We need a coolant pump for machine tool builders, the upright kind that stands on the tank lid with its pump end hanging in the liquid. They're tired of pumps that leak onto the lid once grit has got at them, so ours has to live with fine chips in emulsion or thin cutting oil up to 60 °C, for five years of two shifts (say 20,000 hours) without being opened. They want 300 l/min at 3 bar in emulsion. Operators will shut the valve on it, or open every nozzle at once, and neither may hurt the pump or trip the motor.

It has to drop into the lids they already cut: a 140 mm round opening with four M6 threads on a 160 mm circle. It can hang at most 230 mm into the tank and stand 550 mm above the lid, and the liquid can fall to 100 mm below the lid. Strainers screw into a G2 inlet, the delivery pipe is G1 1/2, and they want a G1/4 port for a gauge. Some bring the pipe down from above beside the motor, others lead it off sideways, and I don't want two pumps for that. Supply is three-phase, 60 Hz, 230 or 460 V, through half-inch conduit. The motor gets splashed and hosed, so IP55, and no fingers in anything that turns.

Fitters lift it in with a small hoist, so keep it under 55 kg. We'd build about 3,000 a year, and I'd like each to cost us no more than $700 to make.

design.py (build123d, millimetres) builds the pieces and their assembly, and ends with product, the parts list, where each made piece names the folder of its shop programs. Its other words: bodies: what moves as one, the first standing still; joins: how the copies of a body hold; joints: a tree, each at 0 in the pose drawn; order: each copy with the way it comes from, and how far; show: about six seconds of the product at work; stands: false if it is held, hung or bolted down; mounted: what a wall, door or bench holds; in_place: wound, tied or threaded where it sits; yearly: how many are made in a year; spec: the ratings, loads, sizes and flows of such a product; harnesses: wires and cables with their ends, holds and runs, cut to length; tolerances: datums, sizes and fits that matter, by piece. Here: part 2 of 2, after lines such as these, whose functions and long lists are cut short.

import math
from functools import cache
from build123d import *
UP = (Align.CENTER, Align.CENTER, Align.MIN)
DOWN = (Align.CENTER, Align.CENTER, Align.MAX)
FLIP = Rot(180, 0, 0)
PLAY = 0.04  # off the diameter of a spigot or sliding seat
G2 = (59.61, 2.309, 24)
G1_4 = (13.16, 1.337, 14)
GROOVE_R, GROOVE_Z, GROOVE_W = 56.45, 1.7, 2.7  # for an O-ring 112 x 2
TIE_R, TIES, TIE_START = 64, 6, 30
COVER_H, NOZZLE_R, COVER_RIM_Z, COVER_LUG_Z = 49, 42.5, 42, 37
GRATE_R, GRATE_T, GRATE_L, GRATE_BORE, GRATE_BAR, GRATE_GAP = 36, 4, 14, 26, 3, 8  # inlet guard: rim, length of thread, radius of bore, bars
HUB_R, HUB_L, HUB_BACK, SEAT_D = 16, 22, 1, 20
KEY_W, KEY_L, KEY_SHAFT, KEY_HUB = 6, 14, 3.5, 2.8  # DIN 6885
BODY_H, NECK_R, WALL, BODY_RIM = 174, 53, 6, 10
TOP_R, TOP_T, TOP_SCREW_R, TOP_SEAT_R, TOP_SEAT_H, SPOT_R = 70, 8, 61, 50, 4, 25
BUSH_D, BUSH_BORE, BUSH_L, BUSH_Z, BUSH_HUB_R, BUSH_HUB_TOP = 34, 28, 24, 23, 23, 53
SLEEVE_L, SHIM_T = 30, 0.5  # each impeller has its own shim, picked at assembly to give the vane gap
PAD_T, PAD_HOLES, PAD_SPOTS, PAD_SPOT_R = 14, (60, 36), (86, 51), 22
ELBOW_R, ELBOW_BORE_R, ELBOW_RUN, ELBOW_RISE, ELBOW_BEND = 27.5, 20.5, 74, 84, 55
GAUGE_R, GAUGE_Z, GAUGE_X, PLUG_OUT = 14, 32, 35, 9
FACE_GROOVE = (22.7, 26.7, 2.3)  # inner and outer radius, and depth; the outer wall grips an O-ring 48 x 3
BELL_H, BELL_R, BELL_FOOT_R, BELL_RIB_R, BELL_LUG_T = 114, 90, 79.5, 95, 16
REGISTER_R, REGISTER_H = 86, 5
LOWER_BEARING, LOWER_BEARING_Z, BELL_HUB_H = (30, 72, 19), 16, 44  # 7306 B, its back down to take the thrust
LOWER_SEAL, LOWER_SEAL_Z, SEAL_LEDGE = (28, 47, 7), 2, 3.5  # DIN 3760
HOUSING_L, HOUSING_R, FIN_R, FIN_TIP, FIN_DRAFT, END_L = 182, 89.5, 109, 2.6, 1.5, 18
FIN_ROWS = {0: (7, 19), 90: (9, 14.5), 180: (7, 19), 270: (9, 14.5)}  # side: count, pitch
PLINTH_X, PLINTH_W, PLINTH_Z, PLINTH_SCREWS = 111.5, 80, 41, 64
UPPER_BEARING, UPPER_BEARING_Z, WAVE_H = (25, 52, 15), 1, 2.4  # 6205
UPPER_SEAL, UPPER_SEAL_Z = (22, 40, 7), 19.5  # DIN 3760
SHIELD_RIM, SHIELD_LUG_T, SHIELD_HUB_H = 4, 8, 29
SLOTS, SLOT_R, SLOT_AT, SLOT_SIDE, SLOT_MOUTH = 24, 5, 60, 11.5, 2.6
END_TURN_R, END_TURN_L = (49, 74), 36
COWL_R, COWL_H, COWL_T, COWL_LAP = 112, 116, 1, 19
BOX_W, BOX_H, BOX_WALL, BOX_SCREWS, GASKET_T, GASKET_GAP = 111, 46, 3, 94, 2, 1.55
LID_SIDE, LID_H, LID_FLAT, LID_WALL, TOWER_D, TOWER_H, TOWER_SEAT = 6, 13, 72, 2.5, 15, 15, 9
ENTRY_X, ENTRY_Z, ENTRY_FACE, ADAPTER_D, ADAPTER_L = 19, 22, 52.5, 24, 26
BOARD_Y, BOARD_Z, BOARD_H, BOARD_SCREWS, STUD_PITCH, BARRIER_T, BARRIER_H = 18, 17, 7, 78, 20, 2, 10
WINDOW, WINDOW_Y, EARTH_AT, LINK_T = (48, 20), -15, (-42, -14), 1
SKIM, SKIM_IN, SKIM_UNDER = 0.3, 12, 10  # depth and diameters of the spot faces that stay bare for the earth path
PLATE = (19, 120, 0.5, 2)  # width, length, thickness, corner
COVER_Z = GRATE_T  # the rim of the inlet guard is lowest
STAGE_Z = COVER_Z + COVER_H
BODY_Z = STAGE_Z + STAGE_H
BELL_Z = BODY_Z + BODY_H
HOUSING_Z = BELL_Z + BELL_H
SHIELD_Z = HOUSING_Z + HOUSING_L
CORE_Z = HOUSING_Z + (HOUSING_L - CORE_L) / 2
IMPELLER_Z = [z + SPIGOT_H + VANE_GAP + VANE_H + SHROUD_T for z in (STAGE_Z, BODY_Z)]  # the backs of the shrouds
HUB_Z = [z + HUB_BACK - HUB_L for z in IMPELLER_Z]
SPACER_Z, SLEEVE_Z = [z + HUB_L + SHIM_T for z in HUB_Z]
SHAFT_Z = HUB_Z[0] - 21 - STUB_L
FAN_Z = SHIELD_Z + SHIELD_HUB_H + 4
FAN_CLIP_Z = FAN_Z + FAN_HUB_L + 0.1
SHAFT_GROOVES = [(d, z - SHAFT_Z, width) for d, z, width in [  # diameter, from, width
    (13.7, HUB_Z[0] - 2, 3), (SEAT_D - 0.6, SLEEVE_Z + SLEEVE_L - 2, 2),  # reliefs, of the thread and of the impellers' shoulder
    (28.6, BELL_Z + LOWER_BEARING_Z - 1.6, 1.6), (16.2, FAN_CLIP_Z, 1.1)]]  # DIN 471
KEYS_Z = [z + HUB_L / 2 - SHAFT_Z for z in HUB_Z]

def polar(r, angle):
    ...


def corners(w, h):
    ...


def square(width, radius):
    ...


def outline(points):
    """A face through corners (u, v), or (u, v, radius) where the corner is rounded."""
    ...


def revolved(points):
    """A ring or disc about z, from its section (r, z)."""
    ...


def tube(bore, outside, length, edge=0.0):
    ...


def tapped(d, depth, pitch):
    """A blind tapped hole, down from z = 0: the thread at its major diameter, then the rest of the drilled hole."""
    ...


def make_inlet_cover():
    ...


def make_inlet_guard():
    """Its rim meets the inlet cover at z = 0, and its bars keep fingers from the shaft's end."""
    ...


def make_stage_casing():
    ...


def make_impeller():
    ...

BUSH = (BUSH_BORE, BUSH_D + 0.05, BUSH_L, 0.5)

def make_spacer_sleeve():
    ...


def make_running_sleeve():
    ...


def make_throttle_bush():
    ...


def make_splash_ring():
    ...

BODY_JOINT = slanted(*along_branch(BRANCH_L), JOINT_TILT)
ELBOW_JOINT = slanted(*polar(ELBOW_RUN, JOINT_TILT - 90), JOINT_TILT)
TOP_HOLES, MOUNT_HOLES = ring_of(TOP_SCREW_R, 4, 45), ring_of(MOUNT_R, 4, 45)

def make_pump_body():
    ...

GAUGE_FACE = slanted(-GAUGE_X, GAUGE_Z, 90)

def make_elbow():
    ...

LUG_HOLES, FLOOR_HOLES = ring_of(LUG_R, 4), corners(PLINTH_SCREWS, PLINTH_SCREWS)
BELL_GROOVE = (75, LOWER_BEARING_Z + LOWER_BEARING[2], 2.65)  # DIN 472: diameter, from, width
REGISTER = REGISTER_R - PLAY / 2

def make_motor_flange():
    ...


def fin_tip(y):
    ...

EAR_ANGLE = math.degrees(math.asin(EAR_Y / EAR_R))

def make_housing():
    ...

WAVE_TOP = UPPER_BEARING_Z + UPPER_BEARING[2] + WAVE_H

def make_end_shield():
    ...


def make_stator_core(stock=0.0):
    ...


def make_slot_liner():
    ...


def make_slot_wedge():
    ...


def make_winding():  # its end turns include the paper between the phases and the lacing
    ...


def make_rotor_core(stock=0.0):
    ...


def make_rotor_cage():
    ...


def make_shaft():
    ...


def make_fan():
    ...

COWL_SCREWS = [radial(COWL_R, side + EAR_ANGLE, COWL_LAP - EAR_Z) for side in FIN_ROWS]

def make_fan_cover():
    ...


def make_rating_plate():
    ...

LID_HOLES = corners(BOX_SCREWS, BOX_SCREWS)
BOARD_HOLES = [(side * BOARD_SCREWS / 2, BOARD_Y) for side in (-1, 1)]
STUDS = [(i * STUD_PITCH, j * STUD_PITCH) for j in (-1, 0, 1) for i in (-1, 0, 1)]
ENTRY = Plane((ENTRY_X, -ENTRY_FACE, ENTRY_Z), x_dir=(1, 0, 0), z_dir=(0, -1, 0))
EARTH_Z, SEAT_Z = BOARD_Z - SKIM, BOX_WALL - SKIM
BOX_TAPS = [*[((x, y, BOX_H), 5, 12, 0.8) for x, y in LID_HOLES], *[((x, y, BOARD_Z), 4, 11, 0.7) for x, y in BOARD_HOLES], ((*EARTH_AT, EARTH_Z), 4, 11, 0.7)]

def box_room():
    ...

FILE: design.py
@cache
def box_casting():
    with BuildPart() as box:
        with BuildSketch(Plane.XY.offset(BOX_H)):
            RectangleRounded(BOX_W - 2, BOX_W - 2, 7.5)
        extrude(amount=-BOX_H, taper=1.5)
        fillet(box.edges().group_by(Axis.Z)[0], 3)
        with BuildSketch(Plane.XY.offset(BOX_H)):
            RectangleRounded(BOX_W, BOX_W, 8.5)
        extrude(amount=-3, taper=3)
        add(box_room(), mode=Mode.SUBTRACT)
        with Locations(*[(x, y, 1) for x, y in [*BOARD_HOLES, EARTH_AT]]):
            Cone(5.2, 4.5, BOARD_Z - 1, align=UP)
            with Locations((0, 0, BOARD_Z - 1)):
                Cone(1.15, 1.6, 8, align=DOWN, mode=Mode.SUBTRACT)
        with BuildSketch(Plane.XY.offset(BOX_WALL)), Locations((0, WINDOW_Y)):
            RectangleRounded(*WINDOW, 5)
        extrude(amount=-BOX_WALL, taper=5, mode=Mode.SUBTRACT)
        with Locations(*FLOOR_HOLES):
            Cone(3.3, 3.45, BOX_WALL, align=UP, mode=Mode.SUBTRACT)
        with Locations(*LID_HOLES):  # the corners are cored from both ends
            Cone(3.2, 2.2, BOX_H - 18, align=UP, mode=Mode.SUBTRACT)
            with Locations((0, 0, BOX_H)):
                Cone(1.4, 2, 12, align=DOWN, mode=Mode.SUBTRACT)
    return box.part


def make_terminal_box():
    with BuildPart() as box:
        add(box_casting())
        with Locations((*EARTH_AT, EARTH_Z), *[(x, y, SEAT_Z) for x, y in FLOOR_HOLES]):  # under the earth lead and the washers
            Cylinder(SKIM_IN / 2, SKIM, align=UP, mode=Mode.SUBTRACT)
        with Locations(*FLOOR_HOLES):  # on the housing's collars
            Cylinder(SKIM_UNDER / 2, SKIM, align=UP, mode=Mode.SUBTRACT)
        add([Pos(at) * tapped(d, depth, pitch) for at, d, depth, pitch in BOX_TAPS], mode=Mode.SUBTRACT)
        with Locations(ENTRY):
            Cylinder(10, 10, align=DOWN, mode=Mode.SUBTRACT)  # M20 x 1.5
            Cylinder(ADAPTER_D / 2 + 1, 5, align=UP, mode=Mode.SUBTRACT)
    return box.part


def lid_form(inset):
    with BuildPart() as form:
        for z, width, radius in ((0, BOX_W, 8.5), (LID_SIDE - 0.7 * inset, BOX_W - 0.8, 8.1), (LID_H - inset, LID_FLAT + 1.6 * inset, 4 + inset)):
            with BuildSketch(Plane.XY.offset(z)):
                RectangleRounded(width - 2 * inset, width - 2 * inset, radius - inset)
        loft(ruled=True)
    return form.part


def lid_room():
    with BuildPart() as room:
        with BuildSketch():  # inside the rim that presses the gasket
            RectangleRounded(BOX_W - 9, BOX_W - 9, 22)
        extrude(amount=LID_H, taper=5)
        add(lid_form(LID_WALL), mode=Mode.INTERSECT)
        with Locations(*LID_HOLES):
            Cone(TOWER_D / 2 + 0.1, TOWER_D / 2 + 1, LID_H, align=UP, mode=Mode.SUBTRACT)
    return room.part


def make_box_lid():
    with BuildPart() as lid:
        add(lid_form(0))
        add(lid_room(), mode=Mode.SUBTRACT)
        with Locations(*LID_HOLES):
            add(revolved([(0, 0), (TOWER_D / 2, 0), (TOWER_D / 2 - 0.4, TOWER_H, 1), (0, TOWER_H)]))
            add(revolved([(0, 0), (2.75, 0), (3.1, TOWER_SEAT), (4.7, TOWER_SEAT), (5, TOWER_H), (0, TOWER_H)]), mode=Mode.SUBTRACT)
    return lid.part


LID_GASKET = ((BOX_W, 8.5), (BOX_W - 12, 22.5), LID_HOLES, 5.2)  # outside and window with their corners, holes and their size
BOX_GASKET = ((PLINTH_W + 2, 10), (PLINTH_W - 6, 5))  # round the four screws


def gasket(outside, window, holes=(), d=0):
    with BuildPart() as frame:
        with BuildSketch():
            add(outline(square(*outside)))
            add(outline(square(*window)), mode=Mode.SUBTRACT)
            for at in holes:
                with Locations(at):
                    Circle(d / 2, mode=Mode.SUBTRACT)
        extrude(amount=GASKET_T)
    return frame.part


def make_lid_gasket():
    return gasket(*LID_GASKET)


def make_box_gasket():
    return gasket(*BOX_GASKET)


BOARD_TOP = 3  # its thickness over the studs' heads
LINK_W, LINK_HOLE = 9, 4.3
NUT_H, LUG_T, WASHER_T, LOCK_T = 3.2, 0.8, 0.8, 0.9  # M4: nut, a lead's ring terminal, washer, spring washer


def make_terminal_board():
    with BuildPart() as board:
        with BuildSketch(Plane.XY.offset(BOARD_H)), GridLocations(STUD_PITCH, 0, 4, 1):  # barriers: each phase has a lane of its own
            RectangleRounded(BARRIER_T, 3 * STUD_PITCH, 0.6)
        extrude(amount=BARRIER_H, taper=1)
        with BuildSketch(Plane.XY.offset(BOARD_H + NUT_H - 0.5)), Locations((0, STUD_PITCH)):  # gates for the links of the 230 V star point
            Rectangle(2 * STUD_PITCH, LINK_W + 0.6)
        extrude(amount=BARRIER_H, taper=-1, mode=Mode.SUBTRACT)
        with BuildSketch(Plane.XY.offset(BOARD_H - BOARD_TOP)):
            RectangleRounded(3 * STUD_PITCH + 4, 3 * STUD_PITCH + 2, 2)
            SlotCenterToCenter(BOARD_SCREWS, 12)
        extrude(amount=BOARD_TOP, taper=2)
        with BuildSketch(Plane.XY.offset(BOARD_H - BOARD_TOP)):  # collars that keep the studs from turning, and two feet
            with Locations(*STUDS):
                RegularPolygon(5.3, 6, major_radius=False)
                RegularPolygon(3.55, 6, major_radius=False, mode=Mode.SUBTRACT)
            with GridLocations(BOARD_SCREWS, 0, 2, 1):
                Circle(4.5)
        extrude(amount=BOARD_TOP - BOARD_H, taper=1)
        with Locations(*STUDS):
            Hole(2.1)
        with GridLocations(BOARD_SCREWS, 0, 2, 1):
            Hole(2.25)
    return board.part


def make_link():
    with BuildPart() as link:
        with BuildSketch():
            SlotCenterToCenter(STUD_PITCH, LINK_W, rotation=90)
            with GridLocations(0, STUD_PITCH, 1, 2):
                Circle(LINK_HOLE / 2, mode=Mode.SUBTRACT)
        extrude(amount=LINK_T)
    return link.part


# ---------------------------------------------------------------- bought parts

def hexagon(flats, high):
    with BuildPart() as head:
        with BuildSketch():
            RegularPolygon(flats / 2, 6, major_radius=False)
        extrude(amount=high)
        Cone(0.475 * flats + 1.732 * high, 0.475 * flats, high, align=UP, mode=Mode.INTERSECT)
    return head.part


def shank(d, length):
    return revolved([(0, 0), (d / 2, 0), (d / 2, 0.6 - length), (d / 2 - 0.6, -length), (0, -length)])


def make_socket_screw(d, length):
    head, key = {4: (7, 3), 5: (8.5, 4), 6: (10, 5), 8: (13, 6)}[d]
    with BuildPart() as screw:
        Cylinder(head / 2, d, align=UP)
        chamfer(screw.edges().sort_by(Axis.Z)[-1], d / 10)
        add(shank(d, length))
        with BuildSketch(Plane.XY.offset(d)):
            RegularPolygon(key / 2, 6, major_radius=False)
        extrude(amount=-0.55 * d, mode=Mode.SUBTRACT)
    return screw.part


def make_hex_screw(d, length, flats, high):
    with BuildPart() as screw:
        add([hexagon(flats, high), shank(d, length)])
    return screw.part


def make_nut(d, flats, high):
    with BuildPart() as nut:
        add(hexagon(flats, high))
        Hole(d / 2)
    return nut.part


def make_flange_screw():
    with BuildPart() as screw:
        add([make_hex_screw(5, 10, 8, 5.4), revolved([(0, 0), (5.9, 0), (5.9, 1), (4, 1.8), (0, 1.8)])])
    return screw.part


def make_o_ring(bore, cord):
    with BuildPart() as ring:
        Torus((bore + cord) / 2, cord / 2)
    return ring.part


def bearing_rings(bore, outside, width):
    split_d = bore + 0.32 * (outside - bore)
    with BuildPart() as inner:
        add(tube(bore, split_d, width))
        with Locations((0, 0, width / 2)):
            Torus(split_d / 2 + 2, 3.02, mode=Mode.SUBTRACT)
    with BuildPart() as outer:
        add(tube(split_d + 0.6, outside, width, 0.3))
        with Locations((0, 0, width / 2)):
            Torus(split_d / 2 + 2, 3)
    return inner.part, outer.part


def make_shaft_seal(d, outside, w):
    """The room between its sprung lip and its dust lip is packed with grease."""
    r, h = d / 2, (outside - d) / 2
    case = [(0.93, 0), (1, 0.1), (1, 0.9), (0.93, 1), (0.76, 1), (0.72, 0.95), (0.72, 0.28)]
    lip = [(0.3, 0.28), (0.25, 0.42), (0.36, 0.6), (0.36, 0.88), (0.23, 0.95), (0, 0.72), (0.205, 0.28), (0.21, 0.18), (0, 0.1), (0, 0.04), (0.22, 0)]
    return revolved([(r + a * h, b * w) for a, b in case] + [(r + a * w, b * w) for a, b in lip])


def make_circlip(groove, thick, wide, gap, way):
    """Sprung into its groove; way is 1 on a shaft and -1 in a bore."""
    r = groove / 2
    with BuildPart() as clip:
        with BuildSketch():
            with Locations((0, 0.2 * wide * way)):
                Circle(r + 0.8 * wide if way > 0 else r + wide)
            with GridLocations(gap + wide, 0, 2, 1), Locations((0, -r - 0.6 * wide * way)):
                Circle(0.6 * wide)
            if way > 0:
                Circle(r, mode=Mode.SUBTRACT)
            else:
                Circle(r, mode=Mode.INTERSECT)
                with Locations((0, -0.2 * wide)):
                    Circle(r - 0.8 * wide, mode=Mode.SUBTRACT)
            Rectangle(gap, groove, align=(Align.CENTER, Align.MAX), mode=Mode.SUBTRACT)
        extrude(amount=thick)
    return clip.part


def make_wave_washer():  # at its working height; it stands 4.8 high when free
    def crest(radius):
        return Edge.make_spline([(*polar(radius, a), (WAVE_H - 0.6) / 2 * (1 + math.cos(math.radians(3 * a)))) for a in range(0, 360, 10)], periodic=True)

    with BuildPart() as washer:
        extrude(Face.make_surface_from_curves(crest(43.5 / 2), crest(51.6 / 2)), amount=0.6, dir=(0, 0, 1))
    return washer.part


def make_key():
    with BuildPart() as key:
        with BuildSketch():
            SlotOverall(KEY_L, KEY_W)
        extrude(amount=KEY_W)
    return key.part


def make_conduit_adapter():
    return revolved([(7.5, -8), (10, -8), (10, 0), (ADAPTER_D / 2, 0), (ADAPTER_D / 2, ADAPTER_L), (10.5, ADAPTER_L), (10.5, 10), (7.5, 7)])


# ---------------------------------------------------------------- places

ON_BODY = Pos(0, 0, BODY_Z)
ON_JOINT = ON_BODY * BODY_JOINT.location
ON_ELBOW = ON_JOINT * ELBOW_JOINT.location.inverse()
ON_PLINTH = Plane((PLINTH_X, 0, HOUSING_Z + PLINTH_Z), x_dir=(0, 1, 0), z_dir=(1, 0, 0)).location
ON_BOX = ON_PLINTH * Pos(0, 0, GASKET_GAP)
ON_LID = ON_BOX * Pos(0, 0, BOX_H + GASKET_GAP)
ON_BOARD = ON_BOX * Pos(0, BOARD_Y, BOARD_Z + BOARD_H)
ON_COWL = Pos(0, 0, SHIELD_Z - COWL_LAP)
PLATE_FIN = -3 * FIN_ROWS[0][1]
ON_FIN = Pos(fin_tip(PLATE_FIN), PLATE_FIN - FIN_TIP / 2, HOUSING_Z + HOUSING_L / 2) * Rot(0, 0, FIN_DRAFT) * Rot(90, 0, 0) * Pos(-PLATE[0] / 2 - 0.5, -6, 0)
LINKS = {-STUD_PITCH: 2, 0: 1, STUD_PITCH: 2}  # how many lie on each column of studs: two are spares for 230 V
LUGS = [(x, y, NUT_H + LINK_T * LINKS[x] * (y >= 0)) for x, y in STUDS]

if __name__ == "__main__":
    impeller, liner, wedge, link, key = make_impeller(), make_slot_liner(), make_slot_wedge(), make_link(), make_key()
    lower_inner, lower_outer = bearing_rings(*LOWER_BEARING)
    upper_inner, upper_outer = bearing_rings(*UPPER_BEARING)
    casing_ring, shaft_nut, stud_nut = make_o_ring(112, 2), make_nut(16, 24, 8), make_nut(4, 7, NUT_H)
    tie_screw, stud, cover_screw = make_hex_screw(6, 100, 10, 4), make_hex_screw(4, 16, 7, 2.8), make_flange_screw()
    m4x16, m5x20, m6x16, m6x20, m6x30, m8x30 = (make_socket_screw(*size) for size in ((4, 16), (5, 20), (6, 16), (6, 20), (6, 30), (8, 30)))
    shim, m4_washer = tube(20.06, 28, SHIM_T), tube(4.3, 9, WASHER_T)
    m8_lock, m6_lock, m4_lock = tube(8.1, 12.7, 2), tube(6.1, 9.9, 1.6), tube(4.1, 7.6, LOCK_T)
    assembly = Compound(children=[
        Pos(0, 0, COVER_Z) * make_inlet_cover(),  # Inlet cover-1
        Pos(0, 0, COVER_Z) * make_inlet_guard(),  # Inlet guard-1
        Pos(0, 0, STAGE_Z) * make_stage_casing(),  # Stage casing-1
        ON_BODY * make_pump_body(),  # Pump body-1
        *[Pos(0, 0, z + GROOVE_Z + GROOVE_W / 2) * casing_ring for z in (STAGE_Z, BODY_Z)],  # Casing O-ring
        *[Rot(0, 0, TIE_START + 90 + i * 360 / TIES) * Pos(0, -TIE_R, COVER_Z + COVER_LUG_Z) * FLIP * tie_screw for i in range(TIES)],  # Tie screw
        Pos(0, 0, BODY_Z + BUSH_Z) * make_throttle_bush(),  # Throttle bush-1
        ON_ELBOW * make_elbow(),  # Elbow-1
        ON_JOINT * Pos(0, 0, FACE_GROOVE[2] / 2) * make_o_ring(48, 3),  # Elbow O-ring-1
        *[ON_JOINT * Pos(x, y, PAD_T) * m8_lock for x, y in corners(*PAD_HOLES)],  # Spring washer
        *[ON_JOINT * Pos(x, y, PAD_T + 2) * m8x30 for x, y in corners(*PAD_HOLES)],  # Elbow screw
        ON_ELBOW * GAUGE_FACE.location * Pos(0, 0, PLUG_OUT) * make_hex_screw(G1_4[0], PLUG_OUT + 10, 16, 8),  # Gauge plug-1
        Pos(0, 0, SHAFT_Z) * make_shaft(),  # Shaft-1
        *[Pos(0, 0, z) * impeller for z in IMPELLER_Z],  # Impeller
        *[Pos(SEAT_D / 2 - KEY_SHAFT, 0, SHAFT_Z + z) * Rot(0, 90, 0) * key for z in KEYS_Z],  # Key
        Pos(0, 0, HUB_Z[0] - 3) * tube(17, 30, 3),  # Shaft washer-1
        *[Pos(0, 0, HUB_Z[0] - 3 - 8 * i) * FLIP * shaft_nut for i in range(2)],  # Shaft nut
        Pos(0, 0, SPACER_Z) * make_spacer_sleeve(),  # Spacer sleeve-1
        *[Pos(0, 0, z + HUB_L) * shim for z in HUB_Z],  # Shim
        Pos(0, 0, SLEEVE_Z) * make_running_sleeve(),  # Running sleeve-1
        Pos(0, 0, BELL_Z - 25) * make_splash_ring(),  # Splash ring-1
        Pos(0, 0, BELL_Z) * make_motor_flange(),  # Motor flange-1
        *[Pos(x, y, BELL_Z - TOP_T) * FLIP * m6x20 for x, y in TOP_HOLES],  # Body screw
        Pos(0, 0, BELL_Z + LOWER_SEAL_Z + LOWER_SEAL[2]) * FLIP * make_shaft_seal(*LOWER_SEAL),  # Lower seal-1
        Pos(0, 0, BELL_Z + LOWER_BEARING_Z) * lower_inner,  # Lower bearing inner ring-1
        Pos(0, 0, BELL_Z + LOWER_BEARING_Z) * lower_outer,  # Lower bearing outer ring-1
        Pos(0, 0, BELL_Z + BELL_GROOVE[1]) * make_circlip(BELL_GROOVE[0], 2.5, 6.4, 9, -1),  # Bore circlip-1
        Pos(0, 0, BELL_Z + LOWER_BEARING_Z - 1.5) * make_circlip(SHAFT_GROOVES[2][0], 1.5, 3.5, 4.2, 1),  # Bearing circlip-1
        Pos(0, 0, HOUSING_Z) * make_housing(),  # Housing-1
        *[Pos(x, y, HOUSING_Z - BELL_LUG_T) * FLIP * m6_lock for x, y in LUG_HOLES],  # Flange washer
        *[Pos(x, y, HOUSING_Z - BELL_LUG_T - 1.6) * FLIP * m6x30 for x, y in LUG_HOLES],  # Flange screw
        ON_FIN * make_rating_plate(),  # Rating plate-1
        Pos(0, 0, CORE_Z) * make_stator_core(),  # Stator core-1
        *[Pos(0, 0, CORE_Z) * Rot(0, 0, i * 360 / SLOTS) * liner for i in range(SLOTS)],  # Slot liner
        Pos(0, 0, CORE_Z) * make_winding(),  # Winding-1
        *[Pos(0, 0, CORE_Z) * Rot(0, 0, i * 360 / SLOTS) * wedge for i in range(SLOTS)],  # Slot wedge
        Pos(0, 0, CORE_Z) * make_rotor_core(),  # Rotor core-1
        Pos(0, 0, CORE_Z) * make_rotor_cage(),  # Rotor cage-1
        Pos(0, 0, SHIELD_Z + UPPER_BEARING_Z) * upper_inner,  # Upper bearing inner ring-1
        Pos(0, 0, SHIELD_Z + UPPER_BEARING_Z) * upper_outer,  # Upper bearing outer ring-1
        Pos(0, 0, SHIELD_Z + WAVE_TOP - WAVE_H) * make_wave_washer(),  # Wave washer-1
        Pos(0, 0, SHIELD_Z) * make_end_shield(),  # End shield-1
        *[Pos(x, y, SHIELD_Z + SHIELD_LUG_T) * m6x20 for x, y in LUG_HOLES],  # Shield screw
        Pos(0, 0, SHIELD_Z + UPPER_SEAL_Z) * make_shaft_seal(*UPPER_SEAL),  # Upper seal-1
        Pos(0, 0, FAN_Z) * make_fan(),  # Fan-1
        Pos(0, 0, FAN_CLIP_Z) * Rot(0, 0, 90) * make_circlip(SHAFT_GROOVES[3][0], 1, 2.3, 2.6, 1),  # Fan circlip-1
        ON_COWL * make_fan_cover(),  # Fan cover-1
        *[ON_COWL * place * cover_screw for place in COWL_SCREWS],  # Cover screw
        ON_BOX * Pos(0, 0, -(GASKET_T + GASKET_GAP) / 2) * make_box_gasket(),  # Box gasket-1
        ON_BOX * make_terminal_box(),  # Terminal box-1
        *[ON_BOX * Pos(x, y, SEAT_Z) * m6_lock for x, y in FLOOR_HOLES],  # Box washer
        *[ON_BOX * Pos(x, y, SEAT_Z + 1.6) * m6x16 for x, y in FLOOR_HOLES],  # Box screw
        ON_BOX * ENTRY.location * make_conduit_adapter(),  # Conduit adapter-1
        *[ON_BOX * Pos(*EARTH_AT, EARTH_Z + WASHER_T * i) * m4_washer for i in range(2)],  # Earth washer
        ON_BOX * Pos(*EARTH_AT, EARTH_Z + 2 * WASHER_T) * m4_lock,  # Earth spring washer-1
        ON_BOX * Pos(*EARTH_AT, EARTH_Z + 2 * WASHER_T + LOCK_T) * make_socket_screw(4, 12),  # Earth screw-1
        ON_BOARD * Pos(0, 0, -BOARD_H) * make_terminal_board(),  # Terminal board-1
        *[ON_BOX * Pos(x, y, BOARD_Z + BOARD_H) * m4x16 for x, y in BOARD_HOLES],  # Board screw
        *[ON_BOARD * Pos(x, y, -BOARD_TOP) * FLIP * stud for x, y in STUDS],  # Stud
        *[ON_BOARD * Pos(x, y) * stud_nut for x, y in STUDS],  # Stud nut
        *[ON_BOARD * Pos(x, STUD_PITCH / 2, NUT_H + i * LINK_T) * link for x, count in LINKS.items() for i in range(count)],  # Link
        *[ON_BOARD * Pos(x, y, z + LUG_T) * m4_washer for x, y, z in LUGS],  # Terminal washer
        *[ON_BOARD * Pos(x, y, z + LUG_T + WASHER_T) * m4_lock for x, y, z in LUGS],  # Terminal spring washer
        *[ON_BOARD * Pos(x, y, z + LUG_T + WASHER_T + LOCK_T) * stud_nut for x, y, z in LUGS],  # Terminal nut
        ON_LID * Pos(0, 0, -(GASKET_T + GASKET_GAP) / 2) * make_lid_gasket(),  # Lid gasket-1
        ON_LID * make_box_lid(),  # Box lid-1
        *[ON_LID * Pos(x, y, TOWER_SEAT) * m5x20 for x, y in LID_HOLES],  # Lid screw
    ])

BLACK = "black paint"
IRON, DIE_CAST = "cast iron", "aluminium A380"
BLACK_STEEL = {"finish": BLACK}
ZINC = {"material": "spring steel", "finish": "zinc steel"}
BRASS = {"material": "brass", "finish": "brass"}
SPRING_STEEL = {"material": "spring steel", "finish": "blackened steel", "flexible": True}
BEARING_STEEL = {"material": "bearing steel 100Cr6", "finish": "ground steel"}
NBR = {"material": "rubber NBR", "finish": "black rubber"}


def made(name, material, finish, **more):
    return {name: {"folder": name.lower().replace(" ", "_"), "material": material, "finish": finish, **more}}


def thread(male, d, pitch, start, end):
    return {"male": male, "d": d, "pitch": pitch, "from": [0, 0, start], "to": [0, 0, end]}


def fits(size, *places):
    return {"features": [{"at": [r, 0, z], "size": size} for r, z in places]}


def copies(name, count):
    return [f"{name}-{i + 1}" for i in range(count)]


def put(names, way, travel):
    return {"put": [names] if isinstance(names, str) else names, "from": list(way), "travel": travel}


def point(place, *xyz):
    return list((place * Pos(*xyz)).position)


ABOVE, BELOW, RIGHT, LEFT, FRONT = (0, 0, 1), (0, 0, -1), (1, 0, 0), (-1, 0, 0), (0, -1, 0)

# The winding's nine leads, stud by stud. The links join T4-T7, T5-T8 and T6-T9 for 460 V; for 230 V they join T1-T7, T2-T8, T3-T9 and T4-T5-T6.
# The installer's cable comes through the conduit to T1, T2, T3 and the earth screw, from a starter with fuses and an overload relay
LEADS = {"T1": 38, "T2": 30, "T3": 38, "T7": 52, "T8": 50, "T9": 65, "T4": 85, "T5": 70, "T6": 75}  # free lengths
SIDES = {-STUD_PITCH: 0, 0: 1, STUD_PITCH: -1}  # for each row, the side of its lane that the lead runs down
LUG_TURN, LANE = 30, 6.7
MOTOR_LEADS = {
    "name": "Motor leads", "after": "Link-5",
    "ends": {"winding": {"on": "Winding-1", "by": "lead", "at": [END_TURN_R[1], 0, CORE_Z - 12], "out": RIGHT, "row": [0, 1, 0], "pitch": 2.6},
             **{net: {"on": f"Stud-{i + 1}", "by": "ring M4", "at": point(ON_BOARD, *lug), "out": [0, *polar(1, LUG_TURN * SIDES[lug[1]] - 90)], "row": RIGHT}
                for i, (net, lug) in enumerate(zip(LEADS, LUGS))}},
    "holds": {"fork": {"at": point(ON_BOX, 0, WINDOW_Y - 2, 6), "along": [1, 0, -0.6]}},
    "runs": [{"via": ["winding", 48, "fork"], "cover": "sleeve"}, *[["fork", length, *[point(ON_BOARD, x + LANE * SIDES[y], at, 6) for at in range(-10 - STUD_PITCH, y - 15, STUD_PITCH)], net]
               for (net, length), (x, y) in zip(LEADS.items(), STUDS)]],
    "wires": [[net, f"winding.{i + 1}", f"{net}.1", "1 mm2 silicone black", 6.3] for i, net in enumerate(LEADS)]}

product = {
    "name": "Immersion coolant pump, two stages, 3.7 kW",
    "yearly": 3000,
    "pieces": {
        **made("Inlet cover", IRON, BLACK), **made("Stage casing", IRON, BLACK), **made("Pump body", IRON, BLACK),
        **made("Elbow", IRON, BLACK), **made("Motor flange", IRON, BLACK),
        **made("Impeller", "brass CC754S", "brass"),
        **made("Shaft", "steel C45", "bright steel"),
        **made("Spacer sleeve", "stainless steel 303", "stainless steel"),
        **made("Running sleeve", "stainless steel 420", "stainless steel"),
        **made("Throttle bush", "bronze CuSn12", "bronze"),
        **made("Splash ring", **NBR), **made("Box gasket", **NBR), **made("Lid gasket", **NBR),
        **made("Housing", DIE_CAST, BLACK), **made("End shield", DIE_CAST, BLACK),
        **made("Terminal box", DIE_CAST, BLACK), **made("Box lid", DIE_CAST, BLACK),
        **made("Stator core", "electrical steel M400-50A", "grey steel"), **made("Rotor core", "electrical steel M400-50A", "grey steel"),
        **made("Slot liner", "polyester film", "white plastic"), **made("Slot wedge", "polyester film", "white plastic"),
        **made("Winding", "copper winding", "copper"),
        **made("Rotor cage", "aluminium A356", "aluminium"),
        **made("Fan", "PA6-GF30", "black plastic"),
        **made("Inlet guard", "PA6-GF30", "black plastic", threads=[thread(True, *G2[:2], 0, GRATE_L)]),
        **made("Fan cover", "steel DC01", BLACK),
        **made("Rating plate", "aluminium 5052-H32", BLACK),
        **made("Terminal board", "PBT-GF30 V0", "light grey plastic"),
        **made("Link", "brass C260", "brass"),
        "Casing O-ring": {"bought": "ORING 112x2", **NBR},
        "Elbow O-ring": {"bought": "ORING 48x3", **NBR},
        "Lower seal": {"bought": "rotary shaft seal 28 x 47 x 7, type AS, nbr", **NBR, "grams": 15},
        "Upper seal": {"bought": "rotary shaft seal 22 x 40 x 7, type AS, nbr", **NBR, "grams": 12},
        **{f"Lower bearing {ring} ring": {"bought": "angular contact bearing 7306 B-2RS, 30 x 72 x 19, 40 deg", **BEARING_STEEL, "grams": grams} for ring, grams in (("inner", 130), ("outer", 220))},
        **{f"Upper bearing {ring} ring": {"bought": "deep groove ball bearing 6205-2Z C3, 25 x 52 x 15", **BEARING_STEEL, "grams": grams} for ring, grams in (("inner", 45), ("outer", 85))},
        "Bore circlip": {"bought": "bore circlip DIN 472 72 x 2.5, groove 75 x 2.65", **SPRING_STEEL},
        "Bearing circlip": {"bought": "shaft circlip DIN 471 30 x 1.5, groove 28.6 x 1.6", **SPRING_STEEL},
        "Fan circlip": {"bought": "shaft circlip DIN 471 17 x 1, groove 16.2 x 1.1", **SPRING_STEEL},
        "Wave washer": {"bought": "wave spring washer for bearing 6205, 51.6 x 43.5 x 0.6, 100 N", **SPRING_STEEL},
        "Key": {"bought": "parallel key DIN6885 A 6 x 6 x 14, steel C45", "material": "steel C45", "finish": "bright steel"},
        "Shim": {"bought": "shim ring 20 x 28 x 0.5, steel, DIN 988", "material": "steel", "finish": "steel"},
        "Shaft washer": {"bought": "ISO7089 M16"},
        "Shaft nut": {"bought": "ISO4035 M16x1.5"},
        "Tie screw": {"bought": "ISO4017 M6x100", **BLACK_STEEL},
        "Elbow screw": {"bought": "ISO4762 M8x30", **BLACK_STEEL},
        "Spring washer": {"bought": "spring lock washer M8, DIN 7980, square section, 8.1 x 12.7 x 2", "material": "spring steel", **BLACK_STEEL},
        "Gauge plug": {"bought": "hexagon head plug R1/4, seals in its thread", "material": "steel", **BLACK_STEEL, "threads": [thread(True, *G1_4[:2], 0, -PLUG_OUT - 10)]},
        "Body screw": {"bought": "ISO4762 M6x20", **BLACK_STEEL},
        "Flange screw": {"bought": "ISO4762 M6x30", **BLACK_STEEL},
        "Flange washer": {"bought": "spring lock washer M6, DIN 7980, square section, 6.1 x 9.9 x 1.6", "material": "spring steel", **BLACK_STEEL},
        "Shield screw": {"bought": "ISO4762 M6x20"},
        "Cover screw": {"bought": "hex flange bolt M5 x 10, class 8.8, zinc plated, DIN 6921", "material": "steel", **BLACK_STEEL, "threads": [thread(True, 5, 0.8, 0, -10)]},
        "Box screw": {"bought": "ISO4762 M6x16"},
        "Box washer": {"bought": "spring lock washer M6, DIN 7980, square section, 6.1 x 9.9 x 1.6", **ZINC},
        "Lid screw": {"bought": "ISO4762 M5x20", **BLACK_STEEL},
        "Board screw": {"bought": "ISO4762 M4x16"},
        "Earth screw": {"bought": "ISO4762 M4x12"},
        "Earth spring washer": {"bought": "spring lock washer M4, DIN 127 B, 4.1 x 7.6 x 0.9", **ZINC},
        "Earth washer": {"bought": "ISO7089 M4"},  # the earth lead's ring goes between the two
        "Stud": {"bought": "ISO4017 M4x16", **BRASS},
        "Stud nut": {"bought": "ISO4032 M4", **BRASS},
        "Terminal washer": {"bought": "ISO7089 M4", **BRASS},
        "Terminal spring washer": {"bought": "spring lock washer M4, DIN 127 B, 4.1 x 7.6 x 0.9", **ZINC},
        "Terminal nut": {"bought": "ISO4032 M4", **BRASS},
        "Conduit adapter": {"bought": "conduit adapter M20 x 1.5 to 1/2 NPT, with O-ring", **BRASS, "threads": [thread(True, 20, 1.5, 0, -8)]},
    },
    "bodies": {"frame": ["Pump body-1"],
               "rotor": ["Shaft-1", "Rotor core-1", "Rotor cage-1", *copies("Impeller", 2), *copies("Key", 2), *copies("Shaft nut", 2), "Shaft washer-1", "Spacer sleeve-1", *copies("Shim", 2),
                         "Running sleeve-1", "Splash ring-1", "Lower bearing inner ring-1", "Upper bearing inner ring-1", "Bearing circlip-1", "Fan-1", "Fan circlip-1"]},
    "joins": [["Throttle bush-1", "Pump body-1", "press"],
              ["Stator core-1", "Housing-1", "press"], ["Rotor core-1", "Shaft-1", "press"],  # both shrunk on hot
              ["Rotor cage-1", "Rotor core-1", "overmould"],  # cast into it
              ["Splash ring-1", "Shaft-1", "press"],  # stretched on
              ["Lower bearing inner ring-1", "Shaft-1", "press"], ["Upper bearing inner ring-1", "Shaft-1", "press"],
              ["Lower seal-1", "Motor flange-1", "press"], ["Upper seal-1", "End shield-1", "press"], ["Rating plate-1", "Housing-1", "glue"],
              ["Bore circlip-1", "Motor flange-1", "snap"], ["Fan-1", "Shaft-1", "press"],
              *[[wedge, liner, "glue"] for wedge, liner in zip(copies("Slot wedge", SLOTS), copies("Slot liner", SLOTS))],
              *[[liner, other, "glue"] for liner in copies("Slot liner", SLOTS) for other in ("Stator core-1", "Winding-1")]],
    "joints": [{"name": "spin", "type": "hinge", "on": "frame", "moves": "rotor", "at": [0, 0, BELL_Z + LOWER_BEARING_Z], "axis": [0, 0, -1]}],
    "order": [
        put("Motor flange-1", ABOVE, 0),
        put("Lower seal-1", ABOVE, 120),
        {"group": "rotor", "steps": [put("Rotor core-1", ABOVE, 0), put("Rotor cage-1", ABOVE, 130), put("Shaft-1", BELOW, 230),  # the cage is cast in place
                                     put("Bore circlip-1", BELOW, 330),  # it hangs on the shaft until the bearing is in the flange
                                     put(["Lower bearing outer ring-1", "Lower bearing inner ring-1"], BELOW, 330), put("Bearing circlip-1", BELOW, 310)]},
        put("@rotor", ABOVE, 410),
        {"group": "stator", "steps": [put("Stator core-1", ABOVE, 0), put(copies("Slot liner", SLOTS), ABOVE, 110), put(copies("Slot wedge", SLOTS), ABOVE, 110),
                                      {"put": ["Winding-1"], "in_place": "wound"}, put("Housing-1", BELOW, 190)]},  # wedges and coils are drawn in at one stroke
        put("@stator", ABOVE, 260),
        put(copies("Flange washer", 4), BELOW, 5),
        put(copies("Flange screw", 4), BELOW, 35),
        put(["Upper bearing inner ring-1", "Upper bearing outer ring-1"], ABOVE, 70),
        put("Wave washer-1", ABOVE, 55),
        {"group": "shield", "steps": [put("End shield-1", ABOVE, 0), put("Upper seal-1", BELOW, 35)]},
        put("@shield", ABOVE, 75),
        put(copies("Shield screw", 4), ABOVE, 25),
        put("Fan-1", ABOVE, 45),
        put("Fan circlip-1", ABOVE, 25),
        put("Fan cover-1", ABOVE, 100),
        *[put(f"Cover screw-{i + 1}", (*polar(1, side + EAR_ANGLE), 0), 15) for i, side in enumerate(FIN_ROWS)],
        put("Box gasket-1", RIGHT, 10),
        put("Terminal box-1", RIGHT, 10),
        put(copies("Box washer", 4), RIGHT, 45),
        put(copies("Box screw", 4), RIGHT, 60),
        put("Conduit adapter-1", BELOW, 15),
        *[put(name, RIGHT, 40) for name in [*copies("Earth washer", 2), "Earth spring washer-1"]],
        put("Earth screw-1", RIGHT, 45),
        {"group": "board", "steps": [put("Terminal board-1", RIGHT, 0), put(copies("Stud", 9), LEFT, 20), put(copies("Stud nut", 9), RIGHT, 15)]},
        put("@board", RIGHT, 40),
        put(copies("Board screw", 2), RIGHT, 45),
        *[put(name, RIGHT, 30) for name in copies("Link", 5)],
        *[put(copies(name, 9), RIGHT, 30) for name in ("Terminal washer", "Terminal spring washer", "Terminal nut")],
        put("Lid gasket-1", RIGHT, 10),
        put("Box lid-1", RIGHT, 20),
        put(copies("Lid screw", 4), RIGHT, 30),
        put("Splash ring-1", BELOW, 270),
        {"group": "body", "steps": [put("Pump body-1", ABOVE, 0), put("Throttle bush-1", BELOW, 50)]},
        put("@body", BELOW, 290),
        *[{"put": [f"Body screw-{i + 1}"], "path": [[0, 0, -22], [0, math.copysign(70, y), 0]]} for i, (_, y) in enumerate(TOP_HOLES)],
        put("Running sleeve-1", BELOW, 170),
        put("Shim-2", BELOW, 140),
        {"put": ["Key-2"], "path": [[5, 0, 0], [0, 0, -140]]},
        put("Impeller-2", BELOW, 140),
        put("Spacer sleeve-1", BELOW, 115),
        {"group": "stage", "steps": [put("Stage casing-1", ABOVE, 0), put("Casing O-ring-2", ABOVE, 10)]},
        put("@stage", BELOW, 125),
        put("Shim-1", BELOW, 60),
        {"put": ["Key-1"], "path": [[5, 0, 0], [0, 0, -60]]},
        put("Impeller-1", BELOW, 60),
        put("Shaft washer-1", BELOW, 35),
        put("Shaft nut-1", BELOW, 32),
        put("Shaft nut-2", BELOW, 25),
        {"group": "cover", "steps": [put("Inlet cover-1", ABOVE, 0), put("Casing O-ring-1", ABOVE, 10)]},
        put("@cover", BELOW, 45),
        put(copies("Tie screw", TIES), BELOW, 105),
        put("Inlet guard-1", BELOW, 20),
        {"group": "elbow", "steps": [put("Elbow-1", ABOVE, 0), put("Elbow O-ring-1", -BODY_JOINT.z_dir, 6), put("Gauge plug-1", LEFT, 15)]},
        put("@elbow", BODY_JOINT.z_dir, 15),
        *[{"put": [f"{name}-{i + 1}"], "path": [list(BODY_JOINT.z_dir * lift), [0, 3 * y, 0]]}
          for name, lift in (("Spring washer", 2), ("Elbow screw", 31)) for i, (y, _) in enumerate(corners(*PAD_HOLES))],
        put("Rating plate-1", FRONT, 5),
    ],
    "tolerances": {  # the spigots that centre the rotor in stator and bush, and the bush's press fit
        "Motor flange": fits("js7", (REGISTER, BELL_H + REGISTER_H / 2), (TOP_SEAT_R - PLAY / 2, -TOP_SEAT_H / 2)),
        "End shield": fits("js7", (REGISTER, -REGISTER_H / 2)),
        "Pump body": fits("H7", (TOP_SEAT_R, BODY_H - TOP_SEAT_H / 2), (BUSH_D / 2, BUSH_Z + BUSH_L / 2)),
        "Throttle bush": fits("js7", (BUSH[1] / 2, BUSH_L / 2))},
    "harnesses": [MOTOR_LEADS],
    "show": [{"move": {"spin": 360}, "seconds": 2}, {"move": {"spin": 3600}, "seconds": 4, "steady": True}],
    "stands": False, "mounted": ["Pump body-1"],  # its flange is screwed to the tank's lid
    "spec": {"volts": 460, "watts": 3700, "ip": 55, "size": [None, None, SHIELD_Z - COWL_LAP + COWL_H], "grams": 46000,  # as linked; the watts are those at the shaft
             "mates": [["Inlet cover-1", "G2"], ["Elbow-1", "G1 1/2"], ["Elbow-1", "G1/4 port"], ["Pump body-1", "PCD 160"]],
             "loads": [{"joint": "spin", "newton_metres": 10.1}, {"in": "Pump body-1", "bar": 5}, {"in": "Stage casing-1", "bar": 5}, {"in": "Elbow-1", "bar": 5},  # emulsion, against a shut valve
                       {"on": "Impeller-1", "newtons": 1500, "way": [0, 0, -1]}],
             "flows": [{"of": "cutting oil", "bar": 4, "in": [0, 0, COVER_Z + 10], "out": point(ON_ELBOW, 0, 0, ELBOW_RISE - 10)}]},
}
